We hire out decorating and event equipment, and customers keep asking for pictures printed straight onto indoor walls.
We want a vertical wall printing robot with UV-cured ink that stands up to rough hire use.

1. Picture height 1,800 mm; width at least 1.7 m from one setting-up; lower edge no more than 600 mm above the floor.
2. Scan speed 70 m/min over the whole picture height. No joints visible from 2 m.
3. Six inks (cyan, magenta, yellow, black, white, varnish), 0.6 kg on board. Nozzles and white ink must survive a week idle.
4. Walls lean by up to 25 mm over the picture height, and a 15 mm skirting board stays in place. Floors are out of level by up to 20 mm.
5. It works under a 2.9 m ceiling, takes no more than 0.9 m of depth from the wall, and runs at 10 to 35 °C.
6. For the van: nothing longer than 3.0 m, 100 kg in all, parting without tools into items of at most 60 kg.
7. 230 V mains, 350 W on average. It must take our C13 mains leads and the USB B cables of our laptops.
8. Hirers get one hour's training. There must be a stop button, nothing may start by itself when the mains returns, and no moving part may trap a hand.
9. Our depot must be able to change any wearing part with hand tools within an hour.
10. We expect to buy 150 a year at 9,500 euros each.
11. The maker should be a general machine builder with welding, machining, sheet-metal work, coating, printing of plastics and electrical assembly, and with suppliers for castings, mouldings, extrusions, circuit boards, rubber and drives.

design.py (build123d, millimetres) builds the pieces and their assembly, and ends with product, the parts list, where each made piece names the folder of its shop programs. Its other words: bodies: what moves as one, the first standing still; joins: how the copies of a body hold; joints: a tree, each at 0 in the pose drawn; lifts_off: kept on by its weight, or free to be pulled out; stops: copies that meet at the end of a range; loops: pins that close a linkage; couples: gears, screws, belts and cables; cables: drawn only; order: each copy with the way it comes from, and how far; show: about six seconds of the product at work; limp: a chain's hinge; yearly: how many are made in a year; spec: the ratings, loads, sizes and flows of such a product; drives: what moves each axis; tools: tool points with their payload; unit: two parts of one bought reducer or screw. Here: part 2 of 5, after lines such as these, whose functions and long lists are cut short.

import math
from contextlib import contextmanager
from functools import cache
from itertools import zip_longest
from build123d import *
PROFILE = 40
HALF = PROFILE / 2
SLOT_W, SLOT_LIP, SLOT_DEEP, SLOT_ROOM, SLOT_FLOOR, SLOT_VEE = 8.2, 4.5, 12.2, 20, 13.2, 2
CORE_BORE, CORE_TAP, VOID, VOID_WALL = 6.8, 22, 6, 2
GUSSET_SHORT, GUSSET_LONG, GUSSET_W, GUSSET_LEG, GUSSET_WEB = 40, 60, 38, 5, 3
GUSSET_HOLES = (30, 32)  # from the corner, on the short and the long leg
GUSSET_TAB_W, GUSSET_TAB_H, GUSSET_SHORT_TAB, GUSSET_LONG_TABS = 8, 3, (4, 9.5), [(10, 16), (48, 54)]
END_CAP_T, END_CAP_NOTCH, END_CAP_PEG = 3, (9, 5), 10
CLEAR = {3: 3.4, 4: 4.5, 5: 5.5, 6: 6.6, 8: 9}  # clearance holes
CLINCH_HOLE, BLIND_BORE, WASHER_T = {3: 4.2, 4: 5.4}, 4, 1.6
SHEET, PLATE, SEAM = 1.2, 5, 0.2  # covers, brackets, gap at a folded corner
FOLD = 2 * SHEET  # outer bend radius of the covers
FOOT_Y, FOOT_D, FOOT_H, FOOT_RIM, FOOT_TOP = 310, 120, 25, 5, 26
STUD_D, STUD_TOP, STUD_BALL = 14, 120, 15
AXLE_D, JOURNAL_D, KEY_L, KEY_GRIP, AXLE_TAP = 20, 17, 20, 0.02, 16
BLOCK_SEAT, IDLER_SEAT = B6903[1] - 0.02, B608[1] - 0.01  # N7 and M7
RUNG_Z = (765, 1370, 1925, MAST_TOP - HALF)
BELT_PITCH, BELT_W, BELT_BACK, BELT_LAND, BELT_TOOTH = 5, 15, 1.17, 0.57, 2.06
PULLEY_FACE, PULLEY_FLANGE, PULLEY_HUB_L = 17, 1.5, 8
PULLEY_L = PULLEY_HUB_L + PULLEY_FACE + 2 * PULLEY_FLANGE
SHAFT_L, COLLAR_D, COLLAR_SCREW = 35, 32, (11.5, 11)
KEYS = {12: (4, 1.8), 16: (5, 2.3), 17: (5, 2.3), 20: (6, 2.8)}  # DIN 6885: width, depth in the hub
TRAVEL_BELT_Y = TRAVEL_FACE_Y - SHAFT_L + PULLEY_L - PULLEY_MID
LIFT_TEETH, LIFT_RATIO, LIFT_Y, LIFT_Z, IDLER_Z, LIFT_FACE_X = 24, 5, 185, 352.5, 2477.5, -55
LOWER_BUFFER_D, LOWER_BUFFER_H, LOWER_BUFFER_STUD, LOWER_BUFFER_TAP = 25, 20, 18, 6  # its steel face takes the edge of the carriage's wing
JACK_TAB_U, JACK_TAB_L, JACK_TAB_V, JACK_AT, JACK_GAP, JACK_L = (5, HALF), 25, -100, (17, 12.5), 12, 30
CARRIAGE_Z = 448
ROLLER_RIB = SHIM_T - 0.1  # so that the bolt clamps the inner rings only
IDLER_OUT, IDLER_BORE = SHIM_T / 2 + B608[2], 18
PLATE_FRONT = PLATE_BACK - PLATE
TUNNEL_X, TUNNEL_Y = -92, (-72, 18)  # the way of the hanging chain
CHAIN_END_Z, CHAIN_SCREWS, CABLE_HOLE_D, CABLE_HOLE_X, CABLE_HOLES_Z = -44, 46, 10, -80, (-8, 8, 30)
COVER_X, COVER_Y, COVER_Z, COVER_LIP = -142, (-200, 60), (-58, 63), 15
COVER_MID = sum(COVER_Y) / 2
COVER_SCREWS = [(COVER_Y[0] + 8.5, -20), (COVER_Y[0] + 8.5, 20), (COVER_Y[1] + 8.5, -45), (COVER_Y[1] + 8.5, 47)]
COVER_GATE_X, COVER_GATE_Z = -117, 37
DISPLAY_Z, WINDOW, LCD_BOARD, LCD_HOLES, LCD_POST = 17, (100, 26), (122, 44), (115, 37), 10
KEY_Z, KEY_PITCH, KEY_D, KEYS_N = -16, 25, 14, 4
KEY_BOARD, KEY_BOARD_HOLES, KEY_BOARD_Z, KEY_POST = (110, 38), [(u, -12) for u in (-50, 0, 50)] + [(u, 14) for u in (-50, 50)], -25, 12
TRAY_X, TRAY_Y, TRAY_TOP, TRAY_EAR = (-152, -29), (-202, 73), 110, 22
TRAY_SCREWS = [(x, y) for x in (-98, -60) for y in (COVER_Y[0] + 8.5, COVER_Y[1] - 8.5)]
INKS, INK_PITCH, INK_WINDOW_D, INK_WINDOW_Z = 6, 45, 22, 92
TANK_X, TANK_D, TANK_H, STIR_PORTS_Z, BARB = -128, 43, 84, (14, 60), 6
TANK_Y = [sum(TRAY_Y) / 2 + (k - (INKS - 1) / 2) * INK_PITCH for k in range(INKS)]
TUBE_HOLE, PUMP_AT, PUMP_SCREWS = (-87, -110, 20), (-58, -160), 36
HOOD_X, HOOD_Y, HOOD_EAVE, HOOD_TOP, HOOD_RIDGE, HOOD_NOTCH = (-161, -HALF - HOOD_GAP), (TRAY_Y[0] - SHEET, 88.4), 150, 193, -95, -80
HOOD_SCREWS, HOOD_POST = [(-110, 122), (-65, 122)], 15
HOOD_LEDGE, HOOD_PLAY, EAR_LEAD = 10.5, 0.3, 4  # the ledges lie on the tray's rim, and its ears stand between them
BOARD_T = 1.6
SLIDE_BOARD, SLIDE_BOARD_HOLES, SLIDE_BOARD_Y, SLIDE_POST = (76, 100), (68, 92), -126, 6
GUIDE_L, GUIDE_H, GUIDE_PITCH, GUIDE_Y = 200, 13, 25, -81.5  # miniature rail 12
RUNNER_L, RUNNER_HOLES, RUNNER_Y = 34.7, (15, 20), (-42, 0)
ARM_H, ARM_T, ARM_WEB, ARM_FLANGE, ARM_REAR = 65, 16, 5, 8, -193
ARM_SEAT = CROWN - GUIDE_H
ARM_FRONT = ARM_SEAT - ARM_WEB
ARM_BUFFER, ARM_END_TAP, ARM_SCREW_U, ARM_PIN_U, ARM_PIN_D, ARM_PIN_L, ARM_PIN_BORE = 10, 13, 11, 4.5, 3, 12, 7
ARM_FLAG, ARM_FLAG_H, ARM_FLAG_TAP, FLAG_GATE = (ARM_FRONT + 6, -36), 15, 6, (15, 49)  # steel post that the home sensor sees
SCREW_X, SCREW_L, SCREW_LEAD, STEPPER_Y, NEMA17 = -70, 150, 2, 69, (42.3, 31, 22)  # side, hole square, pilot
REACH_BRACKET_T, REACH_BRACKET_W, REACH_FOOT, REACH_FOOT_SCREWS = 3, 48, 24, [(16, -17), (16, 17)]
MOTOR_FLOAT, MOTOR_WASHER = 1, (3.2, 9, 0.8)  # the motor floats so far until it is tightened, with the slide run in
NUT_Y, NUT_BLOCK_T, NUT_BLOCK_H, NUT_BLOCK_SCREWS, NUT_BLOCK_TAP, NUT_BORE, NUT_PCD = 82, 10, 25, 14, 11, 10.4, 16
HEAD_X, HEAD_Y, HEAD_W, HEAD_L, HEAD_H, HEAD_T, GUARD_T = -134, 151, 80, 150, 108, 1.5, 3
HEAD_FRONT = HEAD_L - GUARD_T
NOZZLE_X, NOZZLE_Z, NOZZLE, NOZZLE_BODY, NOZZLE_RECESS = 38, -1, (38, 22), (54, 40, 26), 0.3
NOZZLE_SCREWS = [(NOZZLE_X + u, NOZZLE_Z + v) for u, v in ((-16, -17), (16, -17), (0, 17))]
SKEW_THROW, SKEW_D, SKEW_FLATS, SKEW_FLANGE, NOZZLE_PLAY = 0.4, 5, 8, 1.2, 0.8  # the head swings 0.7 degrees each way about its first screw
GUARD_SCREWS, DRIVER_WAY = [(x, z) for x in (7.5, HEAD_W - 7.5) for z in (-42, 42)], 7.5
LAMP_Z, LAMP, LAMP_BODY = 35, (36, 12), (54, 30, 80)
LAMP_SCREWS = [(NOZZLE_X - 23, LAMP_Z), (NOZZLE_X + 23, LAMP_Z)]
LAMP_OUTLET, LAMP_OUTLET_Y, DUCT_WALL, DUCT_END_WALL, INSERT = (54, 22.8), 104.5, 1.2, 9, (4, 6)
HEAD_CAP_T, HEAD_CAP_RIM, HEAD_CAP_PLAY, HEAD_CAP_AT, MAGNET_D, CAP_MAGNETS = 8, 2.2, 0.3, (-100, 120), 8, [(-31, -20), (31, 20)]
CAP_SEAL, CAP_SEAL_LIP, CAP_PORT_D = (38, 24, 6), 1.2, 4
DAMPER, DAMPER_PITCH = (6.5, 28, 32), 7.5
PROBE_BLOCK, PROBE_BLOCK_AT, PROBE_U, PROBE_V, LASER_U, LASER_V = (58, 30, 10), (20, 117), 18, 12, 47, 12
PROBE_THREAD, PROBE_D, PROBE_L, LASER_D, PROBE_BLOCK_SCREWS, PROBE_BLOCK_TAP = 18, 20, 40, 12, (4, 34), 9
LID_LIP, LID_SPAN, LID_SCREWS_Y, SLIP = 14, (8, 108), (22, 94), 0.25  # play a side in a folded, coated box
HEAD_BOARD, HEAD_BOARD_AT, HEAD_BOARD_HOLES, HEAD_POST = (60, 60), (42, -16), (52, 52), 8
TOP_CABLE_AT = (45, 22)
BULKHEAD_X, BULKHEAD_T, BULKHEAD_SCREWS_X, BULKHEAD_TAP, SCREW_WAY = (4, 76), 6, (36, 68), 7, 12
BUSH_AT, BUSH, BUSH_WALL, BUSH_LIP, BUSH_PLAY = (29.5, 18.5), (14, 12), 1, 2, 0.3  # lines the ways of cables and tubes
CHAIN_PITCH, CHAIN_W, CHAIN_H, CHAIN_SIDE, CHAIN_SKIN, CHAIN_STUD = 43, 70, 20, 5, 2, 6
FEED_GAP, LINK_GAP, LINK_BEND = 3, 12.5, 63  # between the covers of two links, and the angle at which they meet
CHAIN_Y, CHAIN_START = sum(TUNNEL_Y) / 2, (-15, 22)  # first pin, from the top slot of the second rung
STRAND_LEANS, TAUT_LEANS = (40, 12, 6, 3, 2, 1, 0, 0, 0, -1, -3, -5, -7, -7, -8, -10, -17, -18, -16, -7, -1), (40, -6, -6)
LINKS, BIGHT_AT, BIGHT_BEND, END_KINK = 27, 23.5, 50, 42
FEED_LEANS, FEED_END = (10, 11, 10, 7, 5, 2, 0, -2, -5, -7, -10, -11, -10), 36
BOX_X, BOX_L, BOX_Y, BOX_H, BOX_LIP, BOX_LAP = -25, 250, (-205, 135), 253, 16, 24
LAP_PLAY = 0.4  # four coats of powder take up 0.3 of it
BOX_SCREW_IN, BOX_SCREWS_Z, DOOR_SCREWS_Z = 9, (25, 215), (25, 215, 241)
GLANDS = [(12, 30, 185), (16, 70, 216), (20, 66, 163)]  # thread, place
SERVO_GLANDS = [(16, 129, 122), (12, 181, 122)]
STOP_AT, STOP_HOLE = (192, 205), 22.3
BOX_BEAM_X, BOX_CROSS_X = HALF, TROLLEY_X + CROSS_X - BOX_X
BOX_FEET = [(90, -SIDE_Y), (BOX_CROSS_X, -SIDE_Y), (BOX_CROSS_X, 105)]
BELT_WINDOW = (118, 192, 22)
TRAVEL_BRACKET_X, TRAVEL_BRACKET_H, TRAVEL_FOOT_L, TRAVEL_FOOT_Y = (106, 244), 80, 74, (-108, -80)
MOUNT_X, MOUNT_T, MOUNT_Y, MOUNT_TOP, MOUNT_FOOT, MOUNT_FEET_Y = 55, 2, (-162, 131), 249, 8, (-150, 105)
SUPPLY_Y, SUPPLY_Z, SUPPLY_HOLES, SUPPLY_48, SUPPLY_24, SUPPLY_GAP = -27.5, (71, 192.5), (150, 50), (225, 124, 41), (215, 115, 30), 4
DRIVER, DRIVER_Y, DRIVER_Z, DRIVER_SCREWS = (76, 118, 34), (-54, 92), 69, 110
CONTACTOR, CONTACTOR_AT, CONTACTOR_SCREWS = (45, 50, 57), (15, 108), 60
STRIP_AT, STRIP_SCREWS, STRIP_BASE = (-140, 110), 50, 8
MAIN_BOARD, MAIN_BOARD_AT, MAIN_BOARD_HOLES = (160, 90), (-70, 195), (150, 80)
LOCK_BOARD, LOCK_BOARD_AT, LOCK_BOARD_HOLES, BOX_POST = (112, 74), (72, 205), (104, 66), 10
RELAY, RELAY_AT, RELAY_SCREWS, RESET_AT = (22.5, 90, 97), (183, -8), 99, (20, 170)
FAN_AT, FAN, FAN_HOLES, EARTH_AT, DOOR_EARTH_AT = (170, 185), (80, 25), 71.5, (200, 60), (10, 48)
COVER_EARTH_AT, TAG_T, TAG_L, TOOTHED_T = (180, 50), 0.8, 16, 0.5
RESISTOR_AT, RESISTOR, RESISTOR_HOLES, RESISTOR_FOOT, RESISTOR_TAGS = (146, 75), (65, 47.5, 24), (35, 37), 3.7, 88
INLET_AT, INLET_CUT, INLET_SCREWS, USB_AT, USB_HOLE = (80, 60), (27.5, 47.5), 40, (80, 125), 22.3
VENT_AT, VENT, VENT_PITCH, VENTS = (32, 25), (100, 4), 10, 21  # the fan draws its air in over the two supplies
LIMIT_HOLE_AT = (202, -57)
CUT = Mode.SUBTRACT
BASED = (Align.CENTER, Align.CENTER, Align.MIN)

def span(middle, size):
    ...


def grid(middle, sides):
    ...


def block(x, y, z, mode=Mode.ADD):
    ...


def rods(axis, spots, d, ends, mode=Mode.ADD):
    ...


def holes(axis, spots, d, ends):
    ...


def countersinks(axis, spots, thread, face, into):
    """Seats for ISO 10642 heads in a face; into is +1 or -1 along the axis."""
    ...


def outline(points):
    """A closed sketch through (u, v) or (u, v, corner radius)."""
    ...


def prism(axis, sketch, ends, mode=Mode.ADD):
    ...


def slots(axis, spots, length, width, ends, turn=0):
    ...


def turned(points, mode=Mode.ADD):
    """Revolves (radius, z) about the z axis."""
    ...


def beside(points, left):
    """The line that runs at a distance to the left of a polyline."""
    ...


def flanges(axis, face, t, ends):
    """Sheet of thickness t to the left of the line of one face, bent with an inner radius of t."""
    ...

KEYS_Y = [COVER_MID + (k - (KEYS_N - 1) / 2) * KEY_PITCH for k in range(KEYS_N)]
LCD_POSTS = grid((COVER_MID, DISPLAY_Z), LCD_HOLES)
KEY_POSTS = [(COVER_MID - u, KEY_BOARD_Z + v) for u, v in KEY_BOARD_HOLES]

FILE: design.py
def make_lower_cover():
    (y0, y1), (z0, z1), x0, x1 = COVER_Y, COVER_Z, COVER_X, PLATE_FRONT
    front, free = (x0, x0 + SHEET), x0 + FOLD + 0.6
    with BuildPart() as cover:
        flanges("z", [(x1 - SHEET, y1 + COVER_LIP), (x1 - SHEET, y1), (x0, y1), (x0, y0), (x1, y0), (x1, y0 + COVER_LIP)], SHEET, (z0 + FOLD, z1 - FOLD))
        flanges("y", [(x0, z1), (x0, z0), (x1 - FOLD, z0)], SHEET, (y0 + FOLD, y1 - FOLD))
        block((free, x1 - FOLD - 0.6), (y0 + SHEET + SEAM, y1 - SHEET - SEAM), (z0, z0 + SHEET))
        for wall in ((y0, y0 + SHEET), (y1 - SHEET, y1)):
            block((free, x1 - FOLD - 0.6), wall, (z0, z0 + FOLD))
        flanges("x", [(y0 + COVER_LIP, z1), (y0, z1), (y0, z1 - 2 * FOLD)], SHEET, (x0 + 4, x1 - 4))  # ledges for the ink tray
        flanges("x", [(y1, z1 - 2 * FOLD), (y1, z1), (y1 - COVER_LIP, z1)], SHEET, (COVER_GATE_X + 6, x1 - 4))
        block((COVER_GATE_X, x1), (y1 - FOLD, y1 + COVER_LIP), span(0, 2 * COVER_GATE_Z), CUT)  # for arm and motor
        block((COVER_GATE_X, COVER_GATE_X + FLAG_GATE[0]), (y1 - FOLD, y1), (0, FLAG_GATE[1]), CUT)  # for the home post
        block((TUNNEL_X - 1, x1), TUNNEL_Y, (z0, z0 + SHEET), CUT)
        block(front, span(COVER_MID, WINDOW[0]), span(DISPLAY_Z, WINDOW[1]), CUT)
        holes("x", [(y, KEY_Z) for y in KEYS_Y], KEY_D + 1, front)
        holes("x", LCD_POSTS + KEY_POSTS, CLINCH_HOLE[3], front)
        holes("x", COVER_SCREWS, CLINCH_HOLE[4], (x1 - SHEET, x1))
        holes("z", TRAY_SCREWS, CLINCH_HOLE[4], (z1 - SHEET, z1))
    return cover.part


PUMP_BOLTS = [(PUMP_AT[0], y) for y in span(PUMP_AT[1], PUMP_SCREWS)]


def make_ink_tray():
    (x0, x1), (y0, y1), z0 = TRAY_X, TRAY_Y, COVER_Z[1]
    floor, free = (z0, z0 + SHEET), (z0 + FOLD + 0.6, TRAY_TOP)
    a, b, tip = HOOD_X[0] + HOOD_LEDGE + HOOD_PLAY, HOOD_X[1] - HOOD_LEDGE - HOOD_PLAY, TRAY_TOP + TRAY_EAR
    ear = outline([(a, TRAY_TOP), (b, TRAY_TOP), (b, TRAY_TOP + EAR_LEAD), (b - EAR_LEAD, tip), (a + EAR_LEAD, tip), (a, TRAY_TOP + EAR_LEAD)])
    with BuildPart() as tray:
        flanges("y", [(x0, TRAY_TOP), (x0, z0), (x1, z0), (x1, TRAY_TOP)], SHEET, (y0 + FOLD, y1 - FOLD))
        flanges("x", [(y0, TRAY_TOP), (y0, z0), (y1, z0), (y1, TRAY_TOP)], SHEET, (x0 + FOLD, x1 - FOLD))
        for wall in ((x0, x0 + SHEET), (x1 - SHEET, x1)):
            block(wall, (y0 + SHEET + SEAM, y1 - SHEET - SEAM), free)
        for wall in ((y0, y0 + SHEET), (y1 - SHEET, y1)):
            block((x0, x1), wall, free)
            prism("y", ear, wall)  # for the hood
            holes("y", HOOD_SCREWS, CLINCH_HOLE[3], wall)
        block((TUNNEL_X, x1), TUNNEL_Y, (z0, TRAY_TOP), CUT)
        holes("x", [(y, INK_WINDOW_Z) for y in TANK_Y], INK_WINDOW_D, (x0, x0 + SHEET))
        holes("z", [(TANK_X, y) for y in TANK_Y], CLEAR[5], floor)
        holes("z", TRAY_SCREWS, CLEAR[4], floor)
        holes("z", PUMP_BOLTS, CLINCH_HOLE[3], floor)
        holes("z", [TUBE_HOLE[:2]], TUBE_HOLE[2], floor)
    return tray.part


def make_hood():
    (x0, x1), (y0, y1) = HOOD_X, HOOD_Y
    roof = [(x1, TRAY_TOP), (x1, HOOD_TOP), (HOOD_RIDGE, HOOD_TOP), (x0, HOOD_EAVE), (x0, TRAY_TOP)]
    inside = beside(roof, SHEET + SEAM)
    top, low = (HOOD_RIDGE + 2, x1 - FOLD), HOOD_TOP - FOLD - 0.6
    with BuildPart() as hood:
        flanges("y", [(x1 - HOOD_LEDGE, TRAY_TOP), *roof, (x0 + HOOD_LEDGE, TRAY_TOP)], SHEET, (y0 + FOLD, y1 - FOLD))
        for ledge in ((x0 + 2 * FOLD, x0 + HOOD_LEDGE), (x1 - HOOD_LEDGE, x1 - 2 * FOLD)):
            block(ledge, (y0 + SHEET + SEAM, y1 - SHEET - SEAM), (TRAY_TOP, TRAY_TOP + SHEET))
        flanges("x", [(y1, TRAY_TOP), (y1, HOOD_TOP), (y0, HOOD_TOP), (y0, TRAY_TOP)], SHEET, top)
        ridge = inside[2][0] - (inside[2][1] - low) * (HOOD_RIDGE - x0) / (HOOD_TOP - HOOD_EAVE)
        for wall in ((y0, y0 + SHEET), (y1 - SHEET, y1)):
            prism("y", outline([inside[0], (inside[0][0], low), (ridge, low), inside[3], inside[4]]), wall)
            holes("y", HOOD_SCREWS, CLEAR[3], wall)
        block((HOOD_NOTCH, x1), TUNNEL_Y, (TRAY_TOP, HOOD_TOP), CUT)
    return hood.part


# ---------------------------------------------------------------- head slide and head box
GUIDE_SCREWS = [(GUIDE_Y + (k - 3.5) * GUIDE_PITCH, 0) for k in range(8)]
ARM_BUFFERS = [(y, 0) for y in span(GUIDE_Y, GUIDE_L + ARM_BUFFER)]
NUT_BLOCK_BOLTS = [(NUT_Y + NUT_BLOCK_T / 2, z) for z in span(0, NUT_BLOCK_SCREWS)]
ARM_END_SCREWS, ARM_PINS = ([(ARM_FRONT + u, z) for z in span(0, ARM_H - ARM_FLANGE)] for u in (ARM_SCREW_U, ARM_PIN_U))
DUCT_Z = (NUT_BLOCK_H / 2 + 2, ARM_H / 2 - ARM_FLANGE)  # tubes run above the rail, cables below it


def make_arm():
    web = (ARM_FRONT, ARM_SEAT)
    with BuildPart() as arm:
        block((ARM_FRONT, ARM_FRONT + ARM_T), (ARM_REAR, HEAD_Y), span(0, ARM_H))
        block((ARM_SEAT, ARM_FRONT + ARM_T), (ARM_REAR, HEAD_Y), span(0, 2 * DUCT_Z[1]), CUT)
        holes("x", GUIDE_SCREWS, 3, web)  # M3
        holes("x", ARM_BUFFERS, 4, web)  # M4
        holes("x", NUT_BLOCK_BOLTS, CLEAR[4], web)
        countersinks("x", NUT_BLOCK_BOLTS, 4, ARM_FRONT, 1)
        holes("y", ARM_END_SCREWS, 4, (HEAD_Y - ARM_END_TAP, HEAD_Y))  # M4
        holes("y", ARM_PINS, ARM_PIN_D, (HEAD_Y - ARM_PIN_BORE, HEAD_Y))
        holes("z", [ARM_FLAG], 4, (ARM_H / 2 - ARM_FLAG_TAP, ARM_H / 2))  # M4
    return arm.part


NUT_SCREWS = [(0, v) for v in span(0, NUT_PCD)]


def make_nut_block():
    """About the lead screw, from the face that bears the nut."""
    foot = ARM_SEAT - SCREW_X
    with BuildPart() as body:
        block((foot, NUT_BLOCK_H / 2), span(0, NUT_BLOCK_H), (-NUT_BLOCK_T, 0))
        holes("z", [(0, 0)], NUT_BORE, (-NUT_BLOCK_T, 0))
        holes("z", NUT_SCREWS, 3, (-NUT_BLOCK_T, 0))  # M3
        holes("x", [(v, -NUT_BLOCK_T / 2) for v in span(0, NUT_BLOCK_SCREWS)], 4, (foot, foot + NUT_BLOCK_TAP))  # M4
    return body.part


def make_reach_bracket():
    """From the carriage plate's face, at the motor's flange."""
    t, axis_x = REACH_BRACKET_T, SCREW_X - PLATE_FRONT
    with BuildPart() as bracket:
        flanges("z", [(axis_x - 22, 0), (0, 0), (0, REACH_FOOT)], t, span(0, REACH_BRACKET_W))
        holes("y", [(axis_x, 0)], NEMA17[2] + 2 * MOTOR_FLOAT, (0, t))
        holes("y", grid((axis_x, 0), [NEMA17[1]] * 2), 3 + 2 * MOTOR_FLOAT, (0, t))
        holes("x", REACH_FOOT_SCREWS, CLINCH_HOLE[4], (-t, 0))
    return bracket.part


PROBE_X = PROBE_BLOCK_AT[0] + PROBE_U
LOW_PROBE_Z = HEAD_T - HEAD_H / 2 + PROBE_V
PROBE_SCREWS = [(PROBE_BLOCK_AT[0] + u, PROBE_BLOCK_AT[1] + PROBE_BLOCK[2] / 2) for u in PROBE_BLOCK_SCREWS]
LID_SCREWS = [(HEAD_W - 8.5, y) for y in LID_SCREWS_Y]
HEAD_BOARD_POSTS = grid(HEAD_BOARD_AT, HEAD_BOARD_HOLES)
HEAD_ARM_SCREWS, HEAD_ARM_PINS = ([(x - HEAD_X, z) for x, z in spots] for spots in (ARM_END_SCREWS, ARM_PINS))
SKEW_AT = (NOZZLE_SCREWS[1][0] + SKEW_THROW, NOZZLE_SCREWS[1][1])
DUCT_SCREWS = [(y, LAMP_Z) for y in span(LAMP_OUTLET_Y, LAMP_OUTLET[0] + DUCT_END_WALL)]
DUCT_X = (NOZZLE_X + LAMP_BODY[0] / 2 + 0.3, HEAD_W - SHEET)
BULKHEAD_SCREWS = [(x, HEAD_T + BULKHEAD_T / 2) for x in BULKHEAD_SCREWS_X]
BUSHES = [(BUSH_AT[0], s * BUSH_AT[1]) for s in (-1, 1)]


def windows(spots, wide, high, r, ends, mode=CUT):
    with BuildSketch() as sketch:
        with Locations(*spots):
            RectangleRounded(wide, high, r)
    prism("y", sketch.sketch, ends, mode)


def front_openings(wall):
    """For nozzles, lamp and lower probe."""
    block(span(NOZZLE_X, NOZZLE[0] + 2 * NOZZLE_PLAY), wall, span(NOZZLE_Z, NOZZLE[1] + 2 * NOZZLE_PLAY), CUT)
    block(span(NOZZLE_X, LAMP[0] + 0.6), wall, span(LAMP_Z, LAMP[1] + 0.6), CUT)
    holes("y", [(PROBE_X, LOW_PROBE_Z)], PROBE_THREAD, wall)


def make_head_box():
    t, h = HEAD_T, HEAD_H / 2
    free, rear, front, top, bottom = (2 * t + 0.7, HEAD_W), (0, t), (HEAD_FRONT - t, HEAD_FRONT), (h - t, h), (-h, t - h)
    with BuildPart() as box:
        flanges("y", [(HEAD_W, h), (0, h), (0, -h), (HEAD_W, -h)], t, (2 * t, HEAD_FRONT - 2 * t))
        flanges("z", [(HEAD_W, HEAD_FRONT), (0, HEAD_FRONT), (0, 0), (HEAD_W, 0)], t, (2 * t - h, h - 2 * t))
        for wall in (rear, front):
            block(free, wall, span(0, HEAD_H - 2 * (t + SEAM)))
        for wall in (top, bottom):
            block(free, (0, HEAD_FRONT), wall)
            holes("z", PROBE_SCREWS + LID_SCREWS + BULKHEAD_SCREWS, CLEAR[3], wall)
        front_openings(front)
        holes("y", NOZZLE_SCREWS[:1], 3.1, front)  # the head's pivot
        add(slots("y", [SKEW_AT], SKEW_D + 1.5, SKEW_D + 0.1, front), mode=CUT)
        holes("y", NOZZLE_SCREWS[2:], 4.2, front)
        holes("y", LAMP_SCREWS, CLEAR[3], front)
        holes("y", GUARD_SCREWS, CLINCH_HOLE[3], front)
        holes("y", HEAD_ARM_SCREWS, DRIVER_WAY, front)
        holes("y", HEAD_ARM_SCREWS, CLEAR[4], rear)
        holes("y", HEAD_ARM_PINS, ARM_PIN_D + 0.2, rear)
        holes("y", [(SCREW_X - HEAD_X, 0)], SCREW_WAY, rear)
        windows(BUSHES, BUSH[0] + 2 * BUSH_LIP + BUSH_PLAY, BUSH[1] + BUSH_PLAY, 2, rear)
        holes("z", [TOP_CABLE_AT], CABLE_HOLE_D, top)
        holes("x", HEAD_BOARD_POSTS, CLINCH_HOLE[3], (0, t))
    return box.part


def make_bulkhead():
    """Carries the arm's moment into the top and the floor of the head box."""
    h, body = HEAD_H / 2 - HEAD_T - SLIP, (HEAD_T, HEAD_T + BULKHEAD_T)
    with BuildPart() as bulkhead:
        block(BULKHEAD_X, body, (-h, h))
        chamfer(bulkhead.edges().filter_by(Axis.Y).group_by(Axis.X)[0], 2)
        holes("y", HEAD_ARM_SCREWS, CLEAR[4], body)
        holes("y", HEAD_ARM_PINS, ARM_PIN_D + 0.1, body)
        holes("y", [(SCREW_X - HEAD_X, 0)], SCREW_WAY, body)
        windows(BUSHES, BUSH[0] + BUSH_PLAY, BUSH[1] + BUSH_PLAY, 2, body)
        for s in (-1, 1):
            holes("z", BULKHEAD_SCREWS, 3, (s * h, s * (h - BULKHEAD_TAP)))  # M3
    return bulkhead.part


def make_duct_bush():
    """Its lip is shut in between the arm's end and the bulkhead."""
    body = (0.1, HEAD_T + BULKHEAD_T + 0.4)
    with BuildPart() as bush:
        windows([(0, 0)], *BUSH, 2, body, Mode.ADD)
        windows([(0, 0)], BUSH[0] + 2 * BUSH_LIP, BUSH[1], 2, (body[0], HEAD_T), Mode.ADD)
        windows([(0, 0)], BUSH[0] - 2 * BUSH_WALL, BUSH[1] - 2 * BUSH_WALL, 1, body)
    return bush.part


def make_head_lid():
    t, h = SHEET, HEAD_H / 2 - HEAD_T - SLIP
    face = (HEAD_W - t, HEAD_W)
    with BuildPart() as lid:
        flanges("y", [(HEAD_W - LID_LIP, -h), (HEAD_W, -h), (HEAD_W, h), (HEAD_W - LID_LIP, h)], t, LID_SPAN)
        block(face, (HEAD_T + SEAM, HEAD_FRONT - HEAD_T - SEAM), span(0, 2 * (h - FOLD)))
        holes("z", LID_SCREWS, CLINCH_HOLE[3], span(0, 2 * h))
        add(slots("x", [(25 + 8 * k, 4 - LAMP_Z) for k in range(13)], 26, 3, face, 90), mode=CUT)  # air in, past the head and its board
        add(slots("x", [(LAMP_OUTLET_Y + 8 * k, LAMP_Z) for k in range(-3, 4)], 22, 5, face, 90), mode=CUT)  # air out, from the lamp's duct
        holes("x", DUCT_SCREWS, CLEAR[3], face)
    return lid.part


def make_lamp_duct():
    """Leads the lamp's warm air straight out through the lid."""
    long, high = LAMP_OUTLET
    with BuildPart() as duct:
        block(DUCT_X, span(LAMP_OUTLET_Y, long + 2 * DUCT_END_WALL), span(LAMP_Z, high + 2 * DUCT_WALL))
        block(DUCT_X, span(LAMP_OUTLET_Y, long), span(LAMP_Z, high), CUT)
        holes("x", DUCT_SCREWS, INSERT[0], DUCT_X)
    return duct.part


def make_skew_bush():
    """Lies in a slot of the head box; turning it squares the nozzle rows to the scan."""
    with BuildPart() as bush:
        hexagon(SKEW_FLATS, (0, SKEW_FLANGE))
        rods("z", [(0, 0)], SKEW_D, (0.1 - HEAD_T, 0))
        holes("z", [(-SKEW_THROW, 0)], 3.1, (-HEAD_T, SKEW_FLANGE))
    return bush.part


CAP_SEAL_AT = (NOZZLE_X - HEAD_W / 2, NOZZLE_Z)


def make_head_cap():
    """From its back. Its rim goes over the nozzle guard and its magnets hold it there; while the machine prints it sticks to the box's door."""
    inside, top, (u, v) = (HEAD_W + 2 * HEAD_CAP_PLAY, HEAD_H + 2 * HEAD_CAP_PLAY), HEAD_CAP_T + GUARD_T, CAP_SEAL_AT
    with BuildPart() as cap:
        with BuildSketch():
            RectangleRounded(*[side + 2 * HEAD_CAP_RIM for side in inside], 5)
        extrude(amount=top)
        with BuildSketch(Plane.XY.offset(HEAD_CAP_T)):
            RectangleRounded(*inside, 3)
        extrude(amount=GUARD_T, mode=CUT)
        chamfer(cap.faces().sort_by(Axis.Z)[-1].inner_wires().edges(), 0.8)
        block(span(u, CAP_SEAL[0] + 0.4), span(v, CAP_SEAL[1] + 0.4), (HEAD_CAP_T - CAP_SEAL[2], top), CUT)
        block((u, HEAD_W), span(v, CAP_PORT_D + 0.6), (HEAD_CAP_T - CAP_SEAL[2], top), CUT)
        holes("z", CAP_MAGNETS, MAGNET_D + 0.2, (0, top))
    return cap.part


def make_nozzle_guard():
    with BuildPart() as guard:
        prism("y", outline([(u, v, 3) for u, v in ((0, -HEAD_H / 2), (HEAD_W, -HEAD_H / 2), (HEAD_W, HEAD_H / 2), (0, HEAD_H / 2))]), (0, GUARD_T))
        front_openings((0, GUARD_T))
        for x, z in NOZZLE_SCREWS + LAMP_SCREWS:  # the heads of these screws lie in notches of the windows
            holes("y", [(x, z)], 11 if (x, z) == NOZZLE_SCREWS[1] else 8, (0, GUARD_T))
        block(span(NOZZLE_X, LAMP_SCREWS[1][0] - LAMP_SCREWS[0][0]), (0, GUARD_T), span(LAMP_Z, 8), CUT)
        for x, z in NOZZLE_SCREWS:
            block(span(x, 7), (0, GUARD_T), (z, NOZZLE_Z), CUT)
        holes("y", GUARD_SCREWS, CLEAR[3], (0, GUARD_T))
        countersinks("y", GUARD_SCREWS, 3, GUARD_T, -1)
    return guard.part


def make_probe_block():
    w, h, t = PROBE_BLOCK
    with BuildPart() as body:
        block((0, w), (0, t), (0, h))
        holes("y", [(PROBE_U, PROBE_V)], PROBE_THREAD, (0, t))  # M18 x 1
        holes("y", [(LASER_U, LASER_V)], LASER_D + 0.1, (0, t))
        holes("z", [(LASER_U, t / 2)], 4, (LASER_V, h))  # M4
        holes("z", [(u, t / 2) for u in PROBE_BLOCK_SCREWS], 3, (0, PROBE_BLOCK_TAP))  # M3
    return body.part


# ---------------------------------------------------------------- control box
BOX_SIDE_Y = (BOX_Y[0] + BOX_SCREW_IN, BOX_Y[1] - BOX_SCREW_IN)
COVER_SIDE_SCREWS = [(y, z) for y in BOX_SIDE_Y for z in BOX_SCREWS_Z]
DOOR_SCREWS = [(y, z) for y in BOX_SIDE_Y for z in DOOR_SCREWS_Z[:2]]
LAP_X, LAP_SCREWS = BOX_L + LAP_PLAY, [(y, DOOR_SCREWS_Z[2]) for y in BOX_SIDE_Y]
MOUNT_FEET = [(BOX_BEAM_X, y) for y in MOUNT_FEET_Y]
TRAVEL_FEET = [(BOX_CROSS_X, y) for y in TRAVEL_FOOT_Y]
FAN_SCREWS = grid(FAN_AT, (FAN_HOLES, FAN_HOLES))
RESISTOR_SCREWS = grid(RESISTOR_AT, RESISTOR_HOLES)
INLET_BOLTS = [(y, INLET_AT[1]) for y in span(INLET_AT[0], INLET_SCREWS)]
RELAY_BOLTS = [(RELAY_AT[0], y) for y in span(RELAY_AT[1], RELAY_SCREWS)]


def make_box_base():
    (y0, y1), x0, x1, top = BOX_Y, SHEET, BOX_L - SHEET, BOX_H - SHEET
    near, far, floor, upright = (y0, y0 + SHEET), (y1 - SHEET, y1), (0, SHEET), (FOLD + 2, top - FOLD)
    with BuildPart() as base:
        flanges("x", [(y0, top), (y0, 0), (y1, 0), (y1, top)], SHEET, (x0 + FOLD, x1 - FOLD))
        flanges("z", [(x0, y0 + BOX_LIP), (x0, y0), (x1, y0), (x1, y0 + BOX_LIP)], SHEET, upright)
        flanges("z", [(x1, y1 - BOX_LIP), (x1, y1), (x0, y1), (x0, y1 - BOX_LIP)], SHEET, upright)
        for thread, x, z in GLANDS:
            holes("y", [(x, z)], thread + 0.3, near)
        for thread, x, z in SERVO_GLANDS:
            holes("y", [(x, z)], thread + 0.3, far)
        holes("y", [STOP_AT], STOP_HOLE, near)
        holes("x", COVER_SIDE_SCREWS, CLINCH_HOLE[4], (x0, x0 + SHEET))
        holes("x", DOOR_SCREWS + LAP_SCREWS, CLINCH_HOLE[4], (x1 - SHEET, x1))
        holes("z", BOX_FEET + MOUNT_FEET + TRAVEL_FEET, CLEAR[6], floor)
        holes("z", RESISTOR_SCREWS, CLEAR[4], floor)
        holes("z", RELAY_BOLTS, CLINCH_HOLE[3], floor)
        holes("z", [LIMIT_HOLE_AT], CABLE_HOLE_D, floor)
        block(BELT_WINDOW[:2], span(TRAVEL_BELT_Y, BELT_WINDOW[2]), floor, CUT)
        holes("y", FAN_SCREWS + [EARTH_AT], CLEAR[4], far)
        for k in range(-4, 5):  # the fan's grille
            add(slots("y", [(FAN_AT[0], FAN_AT[1] + 8 * k)], round(2 * math.sqrt(38**2 - (8 * k) ** 2)), 5, far), mode=CUT)
    return base.part


def make_box_cover():
    with BuildPart() as cover:
        flanges("y", [(LAP_X, BOX_H - BOX_LAP), (LAP_X, BOX_H), (0, BOX_H), (0, 0)], SHEET, BOX_Y)
        holes("x", COVER_SIDE_SCREWS, CLEAR[4], (0, SHEET))
        holes("x", LAP_SCREWS, CLEAR[4], (LAP_X - SHEET, LAP_X))
        add(slots("x", [(VENT_AT[0], VENT_AT[1] + VENT_PITCH * k) for k in range(VENTS)], *VENT, (0, SHEET)), mode=CUT)
        holes("z", [COVER_EARTH_AT], CLEAR[4], (BOX_H - SHEET, BOX_H))
    return cover.part


def make_box_door():
    face = (-SHEET, 0)
    with BuildPart() as door:
        block(face, BOX_Y, (0, BOX_H - BOX_LAP - 0.5))
        holes("x", DOOR_SCREWS + [DOOR_EARTH_AT], CLEAR[4], face)
        block(face, span(INLET_AT[0], INLET_CUT[0]), span(INLET_AT[1], INLET_CUT[1]), CUT)
        holes("x", INLET_BOLTS, CLINCH_HOLE[3], face)
        holes("x", [USB_AT], USB_HOLE, face)
        holes("x", [RESET_AT], STOP_HOLE, face)
    return door.part


SUPPLY_SCREWS = [grid((SUPPLY_Y, z), SUPPLY_HOLES) for z in SUPPLY_Z]
DRIVER_BOLTS = [(y, z) for y in DRIVER_Y for z in span(DRIVER_Z, DRIVER_SCREWS)]
CONTACTOR_BOLTS = [(CONTACTOR_AT[0], z) for z in span(CONTACTOR_AT[1], CONTACTOR_SCREWS)]
STRIP_BOLTS = [(STRIP_AT[0], z) for z in span(STRIP_AT[1], STRIP_SCREWS)]
MAIN_BOARD_POSTS, LOCK_BOARD_POSTS = grid(MAIN_BOARD_AT, MAIN_BOARD_HOLES), grid(LOCK_BOARD_AT, LOCK_BOARD_HOLES)


def make_mounting_plate():
    face = (MOUNT_X - MOUNT_T, MOUNT_X)
    with BuildPart() as plate:
        flanges("y", [(MOUNT_FOOT, SHEET), (MOUNT_X, SHEET), (MOUNT_X, MOUNT_TOP)], MOUNT_T, MOUNT_Y)
        holes("z", MOUNT_FEET, CLEAR[6], (SHEET, SHEET + MOUNT_T))
        holes("x", SUPPLY_SCREWS[0] + SUPPLY_SCREWS[1], CLEAR[4], face)
        holes("x", DRIVER_BOLTS + CONTACTOR_BOLTS + STRIP_BOLTS + MAIN_BOARD_POSTS + LOCK_BOARD_POSTS, CLINCH_HOLE[3], face)
    return plate.part


# ---------------------------------------------------------------- circuit boards
def bare_board(size, screws):
    with BuildPart() as board:
        with BuildSketch():
            Rectangle(*size)
            with Locations(*screws):
                Circle(3.2 / 2, mode=CUT)
        extrude(amount=BOARD_T)
    return board.part


def make_key_board():
    return bare_board(KEY_BOARD, KEY_BOARD_HOLES)


def make_slide_board():
    return bare_board(SLIDE_BOARD, grid((0, 0), SLIDE_BOARD_HOLES))


def make_interlock_board():
    return bare_board(LOCK_BOARD, grid((0, 0), LOCK_BOARD_HOLES))

# ---------------------------------------------------------------- standard parts
SCREW_HEADS = {  # diameter, height, key
    "ISO4762": {3: (5.5, 3, 2.5), 4: (7, 4, 3), 5: (8.5, 5, 4), 6: (10, 6, 5), 8: (13, 8, 6)},
    "ISO7380": {3: (5.7, 1.65, 2), 4: (7.6, 2.2, 2.5), 5: (9.5, 2.75, 3), 6: (10.5, 3.3, 4), 8: (14, 4.4, 5)},
    "ISO10642": {3: (6.72, 1.86, 2), 4: (8.96, 2.48, 2.5), 5: (11.2, 3.1, 3), 6: (13.44, 3.72, 4)},
    "ISO4026": {4: (4, 0, 2), 5: (5, 0, 2.5)},
}
NUTS = {4: (7, 3.2), 5: (8, 4.7), 6: (10, 5.2)}  # ISO 4032: across flats, height


def hexagon(across_flats, ends, mode=Mode.ADD):
    with BuildSketch() as sketch:
        RegularPolygon(across_flats / 2, 6, major_radius=False)
    prism("z", sketch.sketch, ends, mode)


def make_screw(standard, d, length):
    head, high, key = SCREW_HEADS[standard][d]
    r, shank = head / 2, [(0, -length), (d / 2 - 0.1 * d, -length), (d / 2, 0.1 * d - length)]
    crown = {"ISO4762": [(d / 2, 0), (r, 0), (r, 0.9 * high), (0.9 * r, high), (0, high)],
             "ISO7380": [(d / 2, 0), (r, 0), (r, 0.2 * high), (0.8 * r, 0.65 * high), (0.5 * r, high), (0, high)],
             "ISO10642": [(d / 2, -high), (r, 0), (0, 0)], "ISO4026": [(d / 2, 0), (0, 0)]}[standard]
    top = crown[-1][1]
    with BuildPart() as screw:
        turned(shank + crown)
        hexagon(key, (top - 0.55 * (high or d), top), CUT)
    return screw.part


def make_jack_screw():
    with BuildPart() as screw:
        turned([(0, -JACK_L), (2.4, -JACK_L), (3, 0.6 - JACK_L), (3, 0), (0, 0)])
        hexagon(10, (0, 4))
    return screw.part


def make_nut(across_flats, high, d):
    with BuildPart() as nut:
        hexagon(across_flats, (0, high))
        Hole(d / 2)
    return nut.part


def make_lock_nut():
    with BuildPart() as nut:
        hexagon(13, (0, 6.8))
        turned([(0, 6.8), (6.1, 6.8), (5.2, 9.2), (0, 9.2)])
        Hole(8 / 2)
    return nut.part


def make_ring(bore, outside, high, below=False):
    with BuildPart() as ring:
        rods("z", [(0, 0)], outside, (-high, 0) if below else (0, high))
        Hole(bore / 2)
    return ring.part


def make_inner_ring(bearing):
    bore, outside, wide = bearing
    return make_ring(bore, bore + 0.32 * (outside - bore), wide)


def make_outer_ring(bearing):
    bore, outside, wide = bearing
    seal, race = (bore + 0.32 * (outside - bore)) / 2 + 0.1, (outside - 0.32 * (outside - bore)) / 2
    with BuildPart() as ring:
        turned([(seal, 0.3), (race, 0.3), (race, 0), (outside / 2, 0), (outside / 2, wide), (race, wide), (race, wide - 0.3), (seal, wide - 0.3)])
    return ring.part


def make_clinch_nut(d):
    body, high = {3: (6.3, 1.5), 4: (7.9, 2)}[d]
    with BuildPart() as nut:
        turned([(d / 2, -0.9), (CLINCH_HOLE[d] / 2, -0.9), (CLINCH_HOLE[d] / 2, 0), (body / 2, 0), (body / 2, high), (d / 2, high)])
    return nut.part


def make_blind_standoff(length):
    with BuildPart() as standoff:
        rods("z", [(0, 0)], CLINCH_HOLE[3], (0, length))  # the hexagon head that is pressed flush into the sheet, and holds it there, is left off
        holes("z", [(0, 0)], 3, (length - BLIND_BORE, length))
    return standoff.part


def make_board_post():
    with BuildPart() as post:
        hexagon(5.5, (0, SLIDE_POST))
        rods("z", [(0, 0)], 3, (-4, 0))
        holes("z", [(0, 0)], 3, (1, SLIDE_POST))
    return post.part


def make_home_post():
    with BuildPart() as post:
        hexagon(7, (0, ARM_FLAG_H))
        rods("z", [(0, 0)], 4, (1 - ARM_FLAG_TAP, 0))
        holes("z", [(0, 0)], 4, (ARM_FLAG_H - 8, ARM_FLAG_H))
    return post.part


def make_slot_nut():
    half = [(3.9, 1.2), (3.9, 0), (6.75, 0), (6.75, -4), (4.35, -6.4)]
    with BuildPart() as nut:
        prism("x", outline(half + [(-u, v) for u, v in half[::-1]]), (-8, 14))
        holes("z", [(0, 0)], 6, (-7, 2))
        with Locations((9, 0, SLOT_LIP - SLOT_DEEP + 2)):
            Sphere(2)  # sprung, so that the nut stays where it is put
    return nut.part


def make_gusset():
    """Its tabs lie in the slots of both profiles and hold them in line."""
    with BuildPart() as gusset:
        prism("y", outline([(0, 0), (GUSSET_SHORT, 0), (GUSSET_SHORT, GUSSET_LEG + 1), (GUSSET_LEG + 1, GUSSET_LONG), (0, GUSSET_LONG)]), span(0, GUSSET_W))
        prism("y", outline([(GUSSET_LEG, GUSSET_LEG, 1.5), (2 * GUSSET_SHORT, GUSSET_LEG), (GUSSET_LEG, 2 * GUSSET_LONG)]), span(0, GUSSET_W - 2 * GUSSET_WEB), CUT)
        block(GUSSET_SHORT_TAB, span(0, GUSSET_TAB_W), (-GUSSET_TAB_H, 0))
        for tab in GUSSET_LONG_TABS:
            block((-GUSSET_TAB_H, 0), span(0, GUSSET_TAB_W), tab)
        holes("z", [(GUSSET_HOLES[0], 0)], CLEAR[6], (0, GUSSET_LEG))
        holes("x", [(0, GUSSET_HOLES[1])], CLEAR[6], (0, GUSSET_LEG))
    return gusset.part


def make_end_cap(width):
    wide, deep = END_CAP_NOTCH
    with BuildPart() as cap:
        with BuildSketch():
            RectangleRounded(width, PROFILE, 1)
            with GridLocations(width, 1, 2, 1):
                Rectangle(2 * deep, wide, mode=CUT)
            if width == PROFILE:
                with GridLocations(1, PROFILE, 1, 2):
                    Rectangle(wide, 2 * deep, mode=CUT)
        extrude(amount=END_CAP_T)
        turned([(0, 0), (CORE_BORE / 2 + 0.02, 0), (CORE_BORE / 2 + 0.02, 1 - END_CAP_PEG), (CORE_BORE / 2 - 0.5, -END_CAP_PEG), (0, -END_CAP_PEG)])
        if width == PROFILE:
            holes("z", [(0, 0)], 4.5, (-END_CAP_PEG, END_CAP_T))
    return cap.part


def make_pin(d, length, edge, bore=0):
    with BuildPart() as pin:
        Cylinder(d / 2, length, align=BASED)
        chamfer(pin.edges().filter_by(GeomType.CIRCLE), edge)
        if bore:
            Hole(bore / 2)
            block((0, d), span(0, 1), (0, length), CUT)
    return pin.part


def make_toothed_washer():
    with BuildPart() as washer:
        add(make_ring(4.3, 8, TOOTHED_T))
        with PolarLocations(4, 8):
            Box(2, 1, TOOTHED_T, align=BASED, mode=CUT)
    return washer.part


def make_parallel_key(size):
    with BuildPart() as key:
        add(slots("z", [(0, 0)], KEY_L, size, (0, size)))
    return key.part


def make_buffer(d, high, thread, stud):
    with BuildPart() as buffer:
        turned([(0, -stud), (thread / 2, -stud), (thread / 2, 0), (d / 2, 0), (d / 2, high, 1), (0, high)])
    return buffer.part


def make_lower_buffer():
    """Rubber bonded between two steel plates."""
    with BuildPart() as buffer:
        add(make_buffer(LOWER_BUFFER_D, LOWER_BUFFER_H, 6, LOWER_BUFFER_STUD))
        holes("z", [(0, 0)], 6, (LOWER_BUFFER_H - LOWER_BUFFER_TAP, LOWER_BUFFER_H))  # M6
    return buffer.part


def make_foot():
    with BuildPart() as foot:
        turned([(0, 0), (FOOT_D / 2, 0), (FOOT_D / 2, FOOT_RIM, 2), (FOOT_TOP / 2, FOOT_H), (STUD_BALL / 2, FOOT_H), (STUD_BALL / 2, 9), (0, 9)])
    return foot.part


def make_foot_stud():
    with BuildPart() as stud:
        turned([(0, 9), (STUD_BALL / 2, 9, 6), (STUD_BALL / 2, FOOT_H - 3), (STUD_D / 2, FOOT_H - 1), (STUD_D / 2, STUD_TOP - 1), (STUD_D / 2 - 1, STUD_TOP), (0, STUD_TOP)])
        hexagon(6, (STUD_TOP - 6, STUD_TOP), CUT)
    return stud.part


# ---------------------------------------------------------------- bought drive parts
def pitch_radius(teeth):
    return teeth * BELT_PITCH / (2 * math.pi)


def toothed_rim(teeth, z):
    """Teeth and flanges of a pulley, from z upward."""
    r = pitch_radius(teeth) - BELT_LAND
    with BuildSketch() as rim:
        Circle(r)
        with PolarLocations(r, teeth):
            Polygon((0.5, -1.75), (0.5, 1.75), (-1.3, 1.55), (-2.2, 0.9), (-2.2, -0.9), (-1.3, -1.55), align=None, mode=CUT)
    prism("z", rim.sketch, (z + PULLEY_FLANGE, z + PULLEY_FLANGE + PULLEY_FACE))
    for low in (z, z + PULLEY_FLANGE + PULLEY_FACE):
        rods("z", [(0, 0)], round(2 * r + 5), (low, low + PULLEY_FLANGE))


def make_pulley(teeth, bore):
    with BuildPart() as pulley:
        toothed_rim(teeth, PULLEY_HUB_L)
        rods("z", [(0, 0)], bore + 12, (0, PULLEY_HUB_L))
        holes("z", [(0, 0)], bore, (0, PULLEY_L))
        block((0, bore / 2 + KEYS[bore][1]), span(0, KEYS[bore][0]), (0, PULLEY_L), CUT)
        holes("y", [(0, PULLEY_HUB_L / 2)], 5, (0, bore))
    return pulley.part


def make_idler():
    wide = PULLEY_L - PULLEY_HUB_L
    with BuildPart() as idler:
        toothed_rim(LIFT_TEETH, -wide / 2)
        holes("z", [(0, 0)], IDLER_BORE, span(0, wide))
        for s in (-1, 1):
            holes("z", [(0, 0)], IDLER_SEAT, (s * ROLLER_RIB / 2, s * wide / 2))
    return idler.part


def belt_loop(teeth, centres):
    """Pitch radii, slant, straight run, number of teeth and true pitch of a belt round two pulleys."""
    r1, r2 = map(pitch_radius, teeth)
    slant = math.asin((r1 - r2) / centres)
    run = centres * math.cos(slant)
    length = 2 * run + r1 * (math.pi + 2 * slant) + r2 * (math.pi - 2 * slant)
    return r1, r2, slant, run, round(length / BELT_PITCH), length / round(length / BELT_PITCH)


def belt_phases(teeth, centres):
    """How far each pulley is turned so that its grooves take the belt's teeth."""
    r1, r2, slant, run, _, pitch = belt_loop(teeth, centres)
    ahead = (pitch / 2 - run) % pitch
    return math.degrees(math.pi / 2 - slant + pitch / 2 / r1), math.degrees(math.pi / 2 - slant - ahead / r2)


def make_belt(teeth, centres):
    r1, r2, slant, run, count, pitch = belt_loop(teeth, centres)
    wrap = r2 * (math.pi - 2 * slant)

    def point(s, out):
        if s < run:
            return (r1 + out) * math.sin(slant) + s * math.cos(slant), (r1 + out) * math.cos(slant) - s * math.sin(slant)
        if s < run + wrap:
            turn = math.pi / 2 - slant - (s - run) / r2
            return centres + (r2 + out) * math.cos(turn), (r2 + out) * math.sin(turn)
        if s < 2 * run + wrap:
            x, y = point(2 * run + wrap - s - 1e-9, out)
            return x, -y
        turn = slant - math.pi / 2 - (s - 2 * run - wrap) / r1
        return (r1 + out) * math.cos(turn), (r1 + out) * math.sin(turn)

    tooth = [(-1.5, -BELT_LAND), (-0.8, -BELT_LAND - BELT_TOOTH), (0.8, -BELT_LAND - BELT_TOOTH), (1.5, -BELT_LAND)]
    inside = [point((k + 0.5) * pitch + s, out) for k in range(count) for s, out in tooth]
    a, b = point(0, BELT_BACK), point(run, BELT_BACK)
    with BuildPart() as belt:
        with BuildLine() as back:
            Line(a, b)
            ThreePointArc(b, (centres + r2 + BELT_BACK, 0), (b[0], -b[1]))
            Line((b[0], -b[1]), (a[0], -a[1]))
            ThreePointArc((a[0], -a[1]), (-r1 - BELT_BACK, 0), a)
        prism("z", Face(back.wire(), [Wire.make_polygon(inside)]), span(0, BELT_W))
    return belt.part


def square_body(side, corner, ends):
    with BuildSketch() as sketch:
        Rectangle(side, side)
        chamfer(sketch.vertices(), corner)
    prism("z", sketch.sketch, ends)


def make_gearbox(side, pilot, square, screw, length, **_):
    with BuildPart() as case:
        square_body(side, 2, (-12, 0))
        square_body(side, 2, (-length, 20 - length))
        rods("z", [(0, 0)], side - 2, (20 - length, -12))
        rods("z", [(0, 0)], pilot, (0, 3))
        holes("z", [(0, 0)], 20.1, (-length, 3))
        holes("z", [(0, 0)], 36, (-length + 4, -14))
        holes("z", [(0, 0)], pilot + 0.05, (-length, 4 - length))
        holes("z", grid((0, 0), (square, square)), screw, (-10, 0))
        holes("z", grid((0, 0), (square, square)), 4, (-length, 10 - length))
        holes("y", [(COLLAR_SCREW[0], COLLAR_SCREW[1] - length)], 8, (0, side))  # for the key that tightens the collar
    return case.part


def make_gearbox_output(shaft, **_):
    wide, in_hub = KEYS[shaft]
    with BuildPart() as output:
        turned([(0, -30), (17.5, -30), (17.5, -14.1), (10, -14.1), (10, 4), (shaft / 2, 4), (shaft / 2, SHAFT_L - 0.5), (shaft / 2 - 0.5, SHAFT_L), (0, SHAFT_L)])
        add(slots("x", [(0, SHAFT_L - 14)], KEY_L, wide, (0, shaft / 2 + in_hub - 0.3), 90))
    return output.part


def make_gearbox_input(length, motor_shaft, **_):
    with BuildPart() as sun:
        collar, screw = (6 - length, 16 - length), [(COLLAR_SCREW[0], COLLAR_SCREW[1] - length)]
        rods("z", [(0, 0)], COLLAR_D, collar)
        rods("z", [(0, 0)], 20, (collar[1], -30.5))
        holes("z", [(0, 0)], motor_shaft, (collar[0], 25 - length))
        block((0, COLLAR_D), span(0, 1.5), (collar[0], 25 - length), CUT)
        holes("y", screw, 4, (-COLLAR_D, 0))
        holes("y", screw, CLEAR[4], (0, COLLAR_D))
        holes("y", screw, 7.5, (3.5, COLLAR_D))
    return sun.part


MOTOR_FLANGE = 6


def make_motor(length, rear, side, pilot, square, motor_shaft):
    """A flanged motor with its encoder, and any brake, in the rear part."""
    with BuildPart() as motor:
        square_body(side, 2, (-MOTOR_FLANGE, 0))
        square_body(side, 0.29 * side, (-length, -MOTOR_FLANGE))
        square_body(side - 4, 0.29 * side, (-length - rear, -length))
        rods("z", [(0, 0)], pilot, (0, 2))
        holes("z", grid((0, 0), (square, square)), CLEAR[4], (-MOTOR_FLANGE, 0))
        holes("z", [(0, 0)], motor_shaft + 0.1, (-length, 2))
        block(span(0, 22), (side / 2, side / 2 + 9), (-length, 18 - length))  # socket for power and brake
        block(span(0, 16), (side / 2 - 2, side / 2 + 9), (-length - rear + 2, -length - rear + 14))  # encoder socket
    return motor.part


def make_motor_shaft(length, d):
    with BuildPart() as shaft:
        rods("z", [(0, 0)], d, (0.1 - length, 24))
    return shaft.part


def make_reach_motor():
    side, square, pilot = NEMA17
    with BuildPart() as motor:
        square_body(side, 4.5, (-40, 0))
        rods("z", [(0, 0)], pilot, (0, 2))
        holes("z", [(0, 0)], 8.1, (-32, 2))
        holes("z", grid((0, 0), (square, square)), 3, (-5, 0))
        block(span(0, 16), (side / 2, side / 2 + 5), (-39, -31))
    return motor.part


def make_lead_screw():
    with BuildPart() as screw:
        turned([(0, -31.9), (4, -31.9), (4, SCREW_L - 0.8), (3.2, SCREW_L), (0, SCREW_L)])
    return screw.part


def make_lead_nut():
    with BuildPart() as nut:
        turned([(4, -10), (5.1, -10), (5.1, 0), (11, 0), (11, 3.5), (5.1, 3.5), (5.1, 5), (4, 5)])
        with PolarLocations(NUT_PCD / 2, 4):
            Hole(3.5 / 2)
    return nut.part


def guide_section(play):
    half = [(6 + play, -play), (6 + play, 3.6), (5 + play, 4.6), (5 + play, 5.4), (6 + play, 6.4), (6 + play, 8 + play)]
    return outline(half + [(-u, v) for u, v in half[::-1]])


def make_guide_rail():
    with BuildPart() as rail:
        prism("x", guide_section(0), span(0, GUIDE_L))
        with Locations((0, 0, 8)), GridLocations(GUIDE_PITCH, 1, len(GUIDE_SCREWS), 1):
            CounterBoreHole(3.5 / 2, 3, 4.5)
    return rail.part


def make_guide_runner():
    with BuildPart() as runner:
        block(span(0, 21.7), span(0, 27), (3, GUIDE_H))
        block(span(0, RUNNER_L), span(0, 26), (3, GUIDE_H - 0.5))
        prism("x", guide_section(0.05), span(0, RUNNER_L), CUT)
        holes("z", grid((0, 0), RUNNER_HOLES), 3, (GUIDE_H - 3.5, GUIDE_H))
    return runner.part


# ---------------------------------------------------------------- drag chains
def chain_line(start, leans, way):
    points = [start]
    for lean in leans:
        points.append((points[-1][0] - CHAIN_PITCH * math.sin(math.radians(lean)), points[-1][1] + way * CHAIN_PITCH * math.cos(math.radians(lean))))
    return points


def hanging_leans(risen=0):
    """The travelling chain when so many links have passed its bight; the strand draws taut over the first eight."""
    taut = min(1, risen / 8)
    strand = [(1 - taut) * slack + taut * plumb for slack, plumb, _ in zip_longest(STRAND_LEANS, TAUT_LEANS, range(LINKS), fillvalue=0)]
    bight = [min(180, max(0, BIGHT_BEND * (k + risen - BIGHT_AT))) for k in range(LINKS)]
    leans = [a + b for a, b in zip(strand, bight)]
    leans[-1] += END_KINK * (risen > 0)
    last = range(LINKS - max(1, bight.count(180)), LINKS)
    for _ in range(6):  # the rising strand slants back to the carriage's tunnel
        miss = chain_line(CHAIN_START, leans, -1)[-1][0] - TUNNEL_X - CHAIN_H / 2
        slant = math.degrees(miss / CHAIN_PITCH / sum(math.cos(math.radians(leans[k])) for k in last))
        leans = [lean + slant * (k in last) for k, lean in enumerate(leans)]
    return leans


def feed_line():
    """Pins of the fixed chain, from the rungs' rear faces, midway between the two lowest."""
    rise = sum(CHAIN_PITCH * math.cos(math.radians(lean)) for lean in FEED_LEANS)
    pins = chain_line((CHAIN_H / 2, -rise / 2), FEED_LEANS, 1)
    return [(CHAIN_H / 2, -rise / 2 - FEED_END), *pins, (CHAIN_H / 2, rise / 2 + FEED_END)]


LEANS = hanging_leans()
PINS = chain_line(CHAIN_START, LEANS, -1)
CHAIN_IN, CHAIN_R = CHAIN_W / 2 - CHAIN_SIDE, CHAIN_H / 2
CHAIN_FOOT = CHAIN_START[1] - CHAIN_R + CHAIN_SKIN
CHAIN_END_AT = CARRIAGE_Z + CHAIN_END_Z - RUNG_Z[1] - HALF - PINS[-1][1]


def link_cheeks(ends, studs=None, eyes=None):
    """Two cheeks along x, with the studs of one hinge and the eyes of the next."""
    split = CHAIN_IN + CHAIN_SIDE / 2
    block(ends, span(0, CHAIN_W), span(0, CHAIN_H))
    block(ends, span(0, 2 * CHAIN_IN), span(0, CHAIN_H - 2 * CHAIN_SKIN), CUT)
    for at, keep in ((studs, (CHAIN_IN, split - 0.1)), (eyes, (split + 0.1, CHAIN_W / 2))):
        if at is not None:
            block(span(at, LINK_GAP), span(0, 2 * CHAIN_IN), span(0, CHAIN_H), CUT)
            for s in (-1, 1):
                rebate = (keep[1], CHAIN_W / 2) if at == studs else (CHAIN_IN - 0.2, keep[0])
                block(span(at, CHAIN_H + 0.6), [s * y for y in rebate], span(0, CHAIN_H), CUT)
                rods("y", [(at, 0)], CHAIN_H, [s * y for y in keep])
                if at == studs:
                    rods("y", [(at, 0)], CHAIN_STUD, (s * CHAIN_IN, s * CHAIN_W / 2))
    if eyes is not None:
        holes("y", [(eyes, 0)], CHAIN_STUD + 0.2, span(0, CHAIN_W))


def make_chain_link():
    with BuildPart() as link:
        link_cheeks((0, CHAIN_PITCH), 0, CHAIN_PITCH)
    return link.part


def make_chain_anchor():
    """From its hinge; it stands on the rung."""
    slot, foot = -CHAIN_START[0], (-CHAIN_START[1], CHAIN_FOOT - CHAIN_START[1])
    with BuildPart() as anchor:
        link_cheeks((0, slot + 14), eyes=0)
        block((0, slot + 14), span(0, 2 * CHAIN_IN), (0, CHAIN_R), CUT)
        block((slot - 8, slot + 14), span(0, CHAIN_W), foot)
        holes("z", [(slot, y) for y in span(0, CHAIN_SCREWS)], CLEAR[6], foot)
    return anchor.part


CHAIN_END_BOSSES = [(CHAIN_END_AT, y) for y in span(0, CHAIN_SCREWS)]


def make_chain_end():
    with BuildPart() as end:
        link_cheeks((0, CHAIN_PITCH), studs=0)
        rods("z", CHAIN_END_BOSSES, 10, (CHAIN_R - 8, CHAIN_R))
        holes("z", CHAIN_END_BOSSES, 4, (CHAIN_R - 8, CHAIN_R))
    return end.part


FEED_SCREWS = grid((0, 0), (CHAIN_SCREWS, RUNG_Z[1] - RUNG_Z[0]))


def make_feed_chain():
    # It is screwed down at both ends and never moves, so its hinges are left off
    pins, covers = feed_line(), []
    band = outline(beside(pins, CHAIN_R) + beside(pins, -CHAIN_R)[::-1])
    for side, links in ((1, range(len(pins) - 1)), (-1, range(1, len(pins) - 2))):
        lines = beside(pins, side * CHAIN_R), beside(pins, side * (CHAIN_R - CHAIN_SKIN))
        for k in links:
            trim = (Vector(pins[k + 1]) - Vector(pins[k])).normalized() * (FEED_GAP / 2)
            (a, b), (c, d) = [(Vector(line[k]) + trim, Vector(line[k + 1]) - trim) for line in lines]
            covers.append(outline([(p.X, p.Y) for p in (a, b, d, c)]).face())
    with BuildPart() as chain:
        for s in (-1, 1):
            prism("y", band, (s * CHAIN_IN, s * CHAIN_W / 2))
        prism("y", Sketch(covers), (-CHAIN_IN, CHAIN_IN))
        rods("x", FEED_SCREWS, 12, (0, PLATE))
        holes("x", FEED_SCREWS, CLEAR[6], (0, PLATE))
    return chain.part


def make_tank(stir_ports=()):
    with BuildPart() as tank:
        r = TANK_D / 2
        turned([(0, -10), (2.5, -10), (2.5, 0), (r, 0, 2), (r, TANK_H - 4, 3), (12, TANK_H), (12, TANK_H + 12, 1), (0, TANK_H + 12)])
        turned([(0, 2), (r - 1, 2), (r - 1, TANK_H - 6), (10, TANK_H - 2), (0, TANK_H - 2)], CUT)
        rods("x", [(0, TANK_H + 6)], 3, (10, 10 + BARB))  # barb of the dip tube
        for z in stir_ports:
            rods("x", [(0, z)], 3, (r - 1, r + BARB))
    return tank.part


def make_pump():
    with BuildPart() as pump:
        block(span(0, 20), span(0, PUMP_SCREWS + 8), (0, 2))
        block(span(0, 28), span(0, 26), (2, 24))
        rods("z", [(0, 0)], 24, (24, 56))
        rods("x", [(y, STIR_PORTS_Z[0]) for y in (-6, 6)], 3, (-14 - BARB, -14))
        holes("z", [(0, y) for y in span(0, PUMP_SCREWS)], CLEAR[3], (0, 2))
    return pump.part


DAMPERS_U = [(k - (INKS - 1) / 2) * DAMPER_PITCH for k in range(INKS)]
NOSE_L = HEAD_T + GUARD_T - NOZZLE_RECESS


def make_print_head():
    with BuildPart() as head:
        block(span(0, NOZZLE_BODY[0]), (-NOZZLE_BODY[2], 0), span(0, NOZZLE_BODY[1]))
        block(span(0, NOZZLE[0]), (0, NOSE_L), span(0, NOZZLE[1]))
        rods("y", [(u, -8) for u in DAMPERS_U], 3, (-NOZZLE_BODY[2] - 8, -NOZZLE_BODY[2]))  # ink spikes
        holes("y", [(x - NOZZLE_X, z - NOZZLE_Z) for x, z in NOZZLE_SCREWS], 3, (-8, 0))
    return head.part


def make_damper():
    with BuildPart() as damper:
        block(span(0, DAMPER[0]), (-DAMPER[2], 0), span(0, DAMPER[1]))
        rods("y", [(0, 9)], 4.5, (-DAMPER[2] - 4, -DAMPER[2]))
        holes("y", [(0, -8)], 3, (-9, 0))
    return damper.part
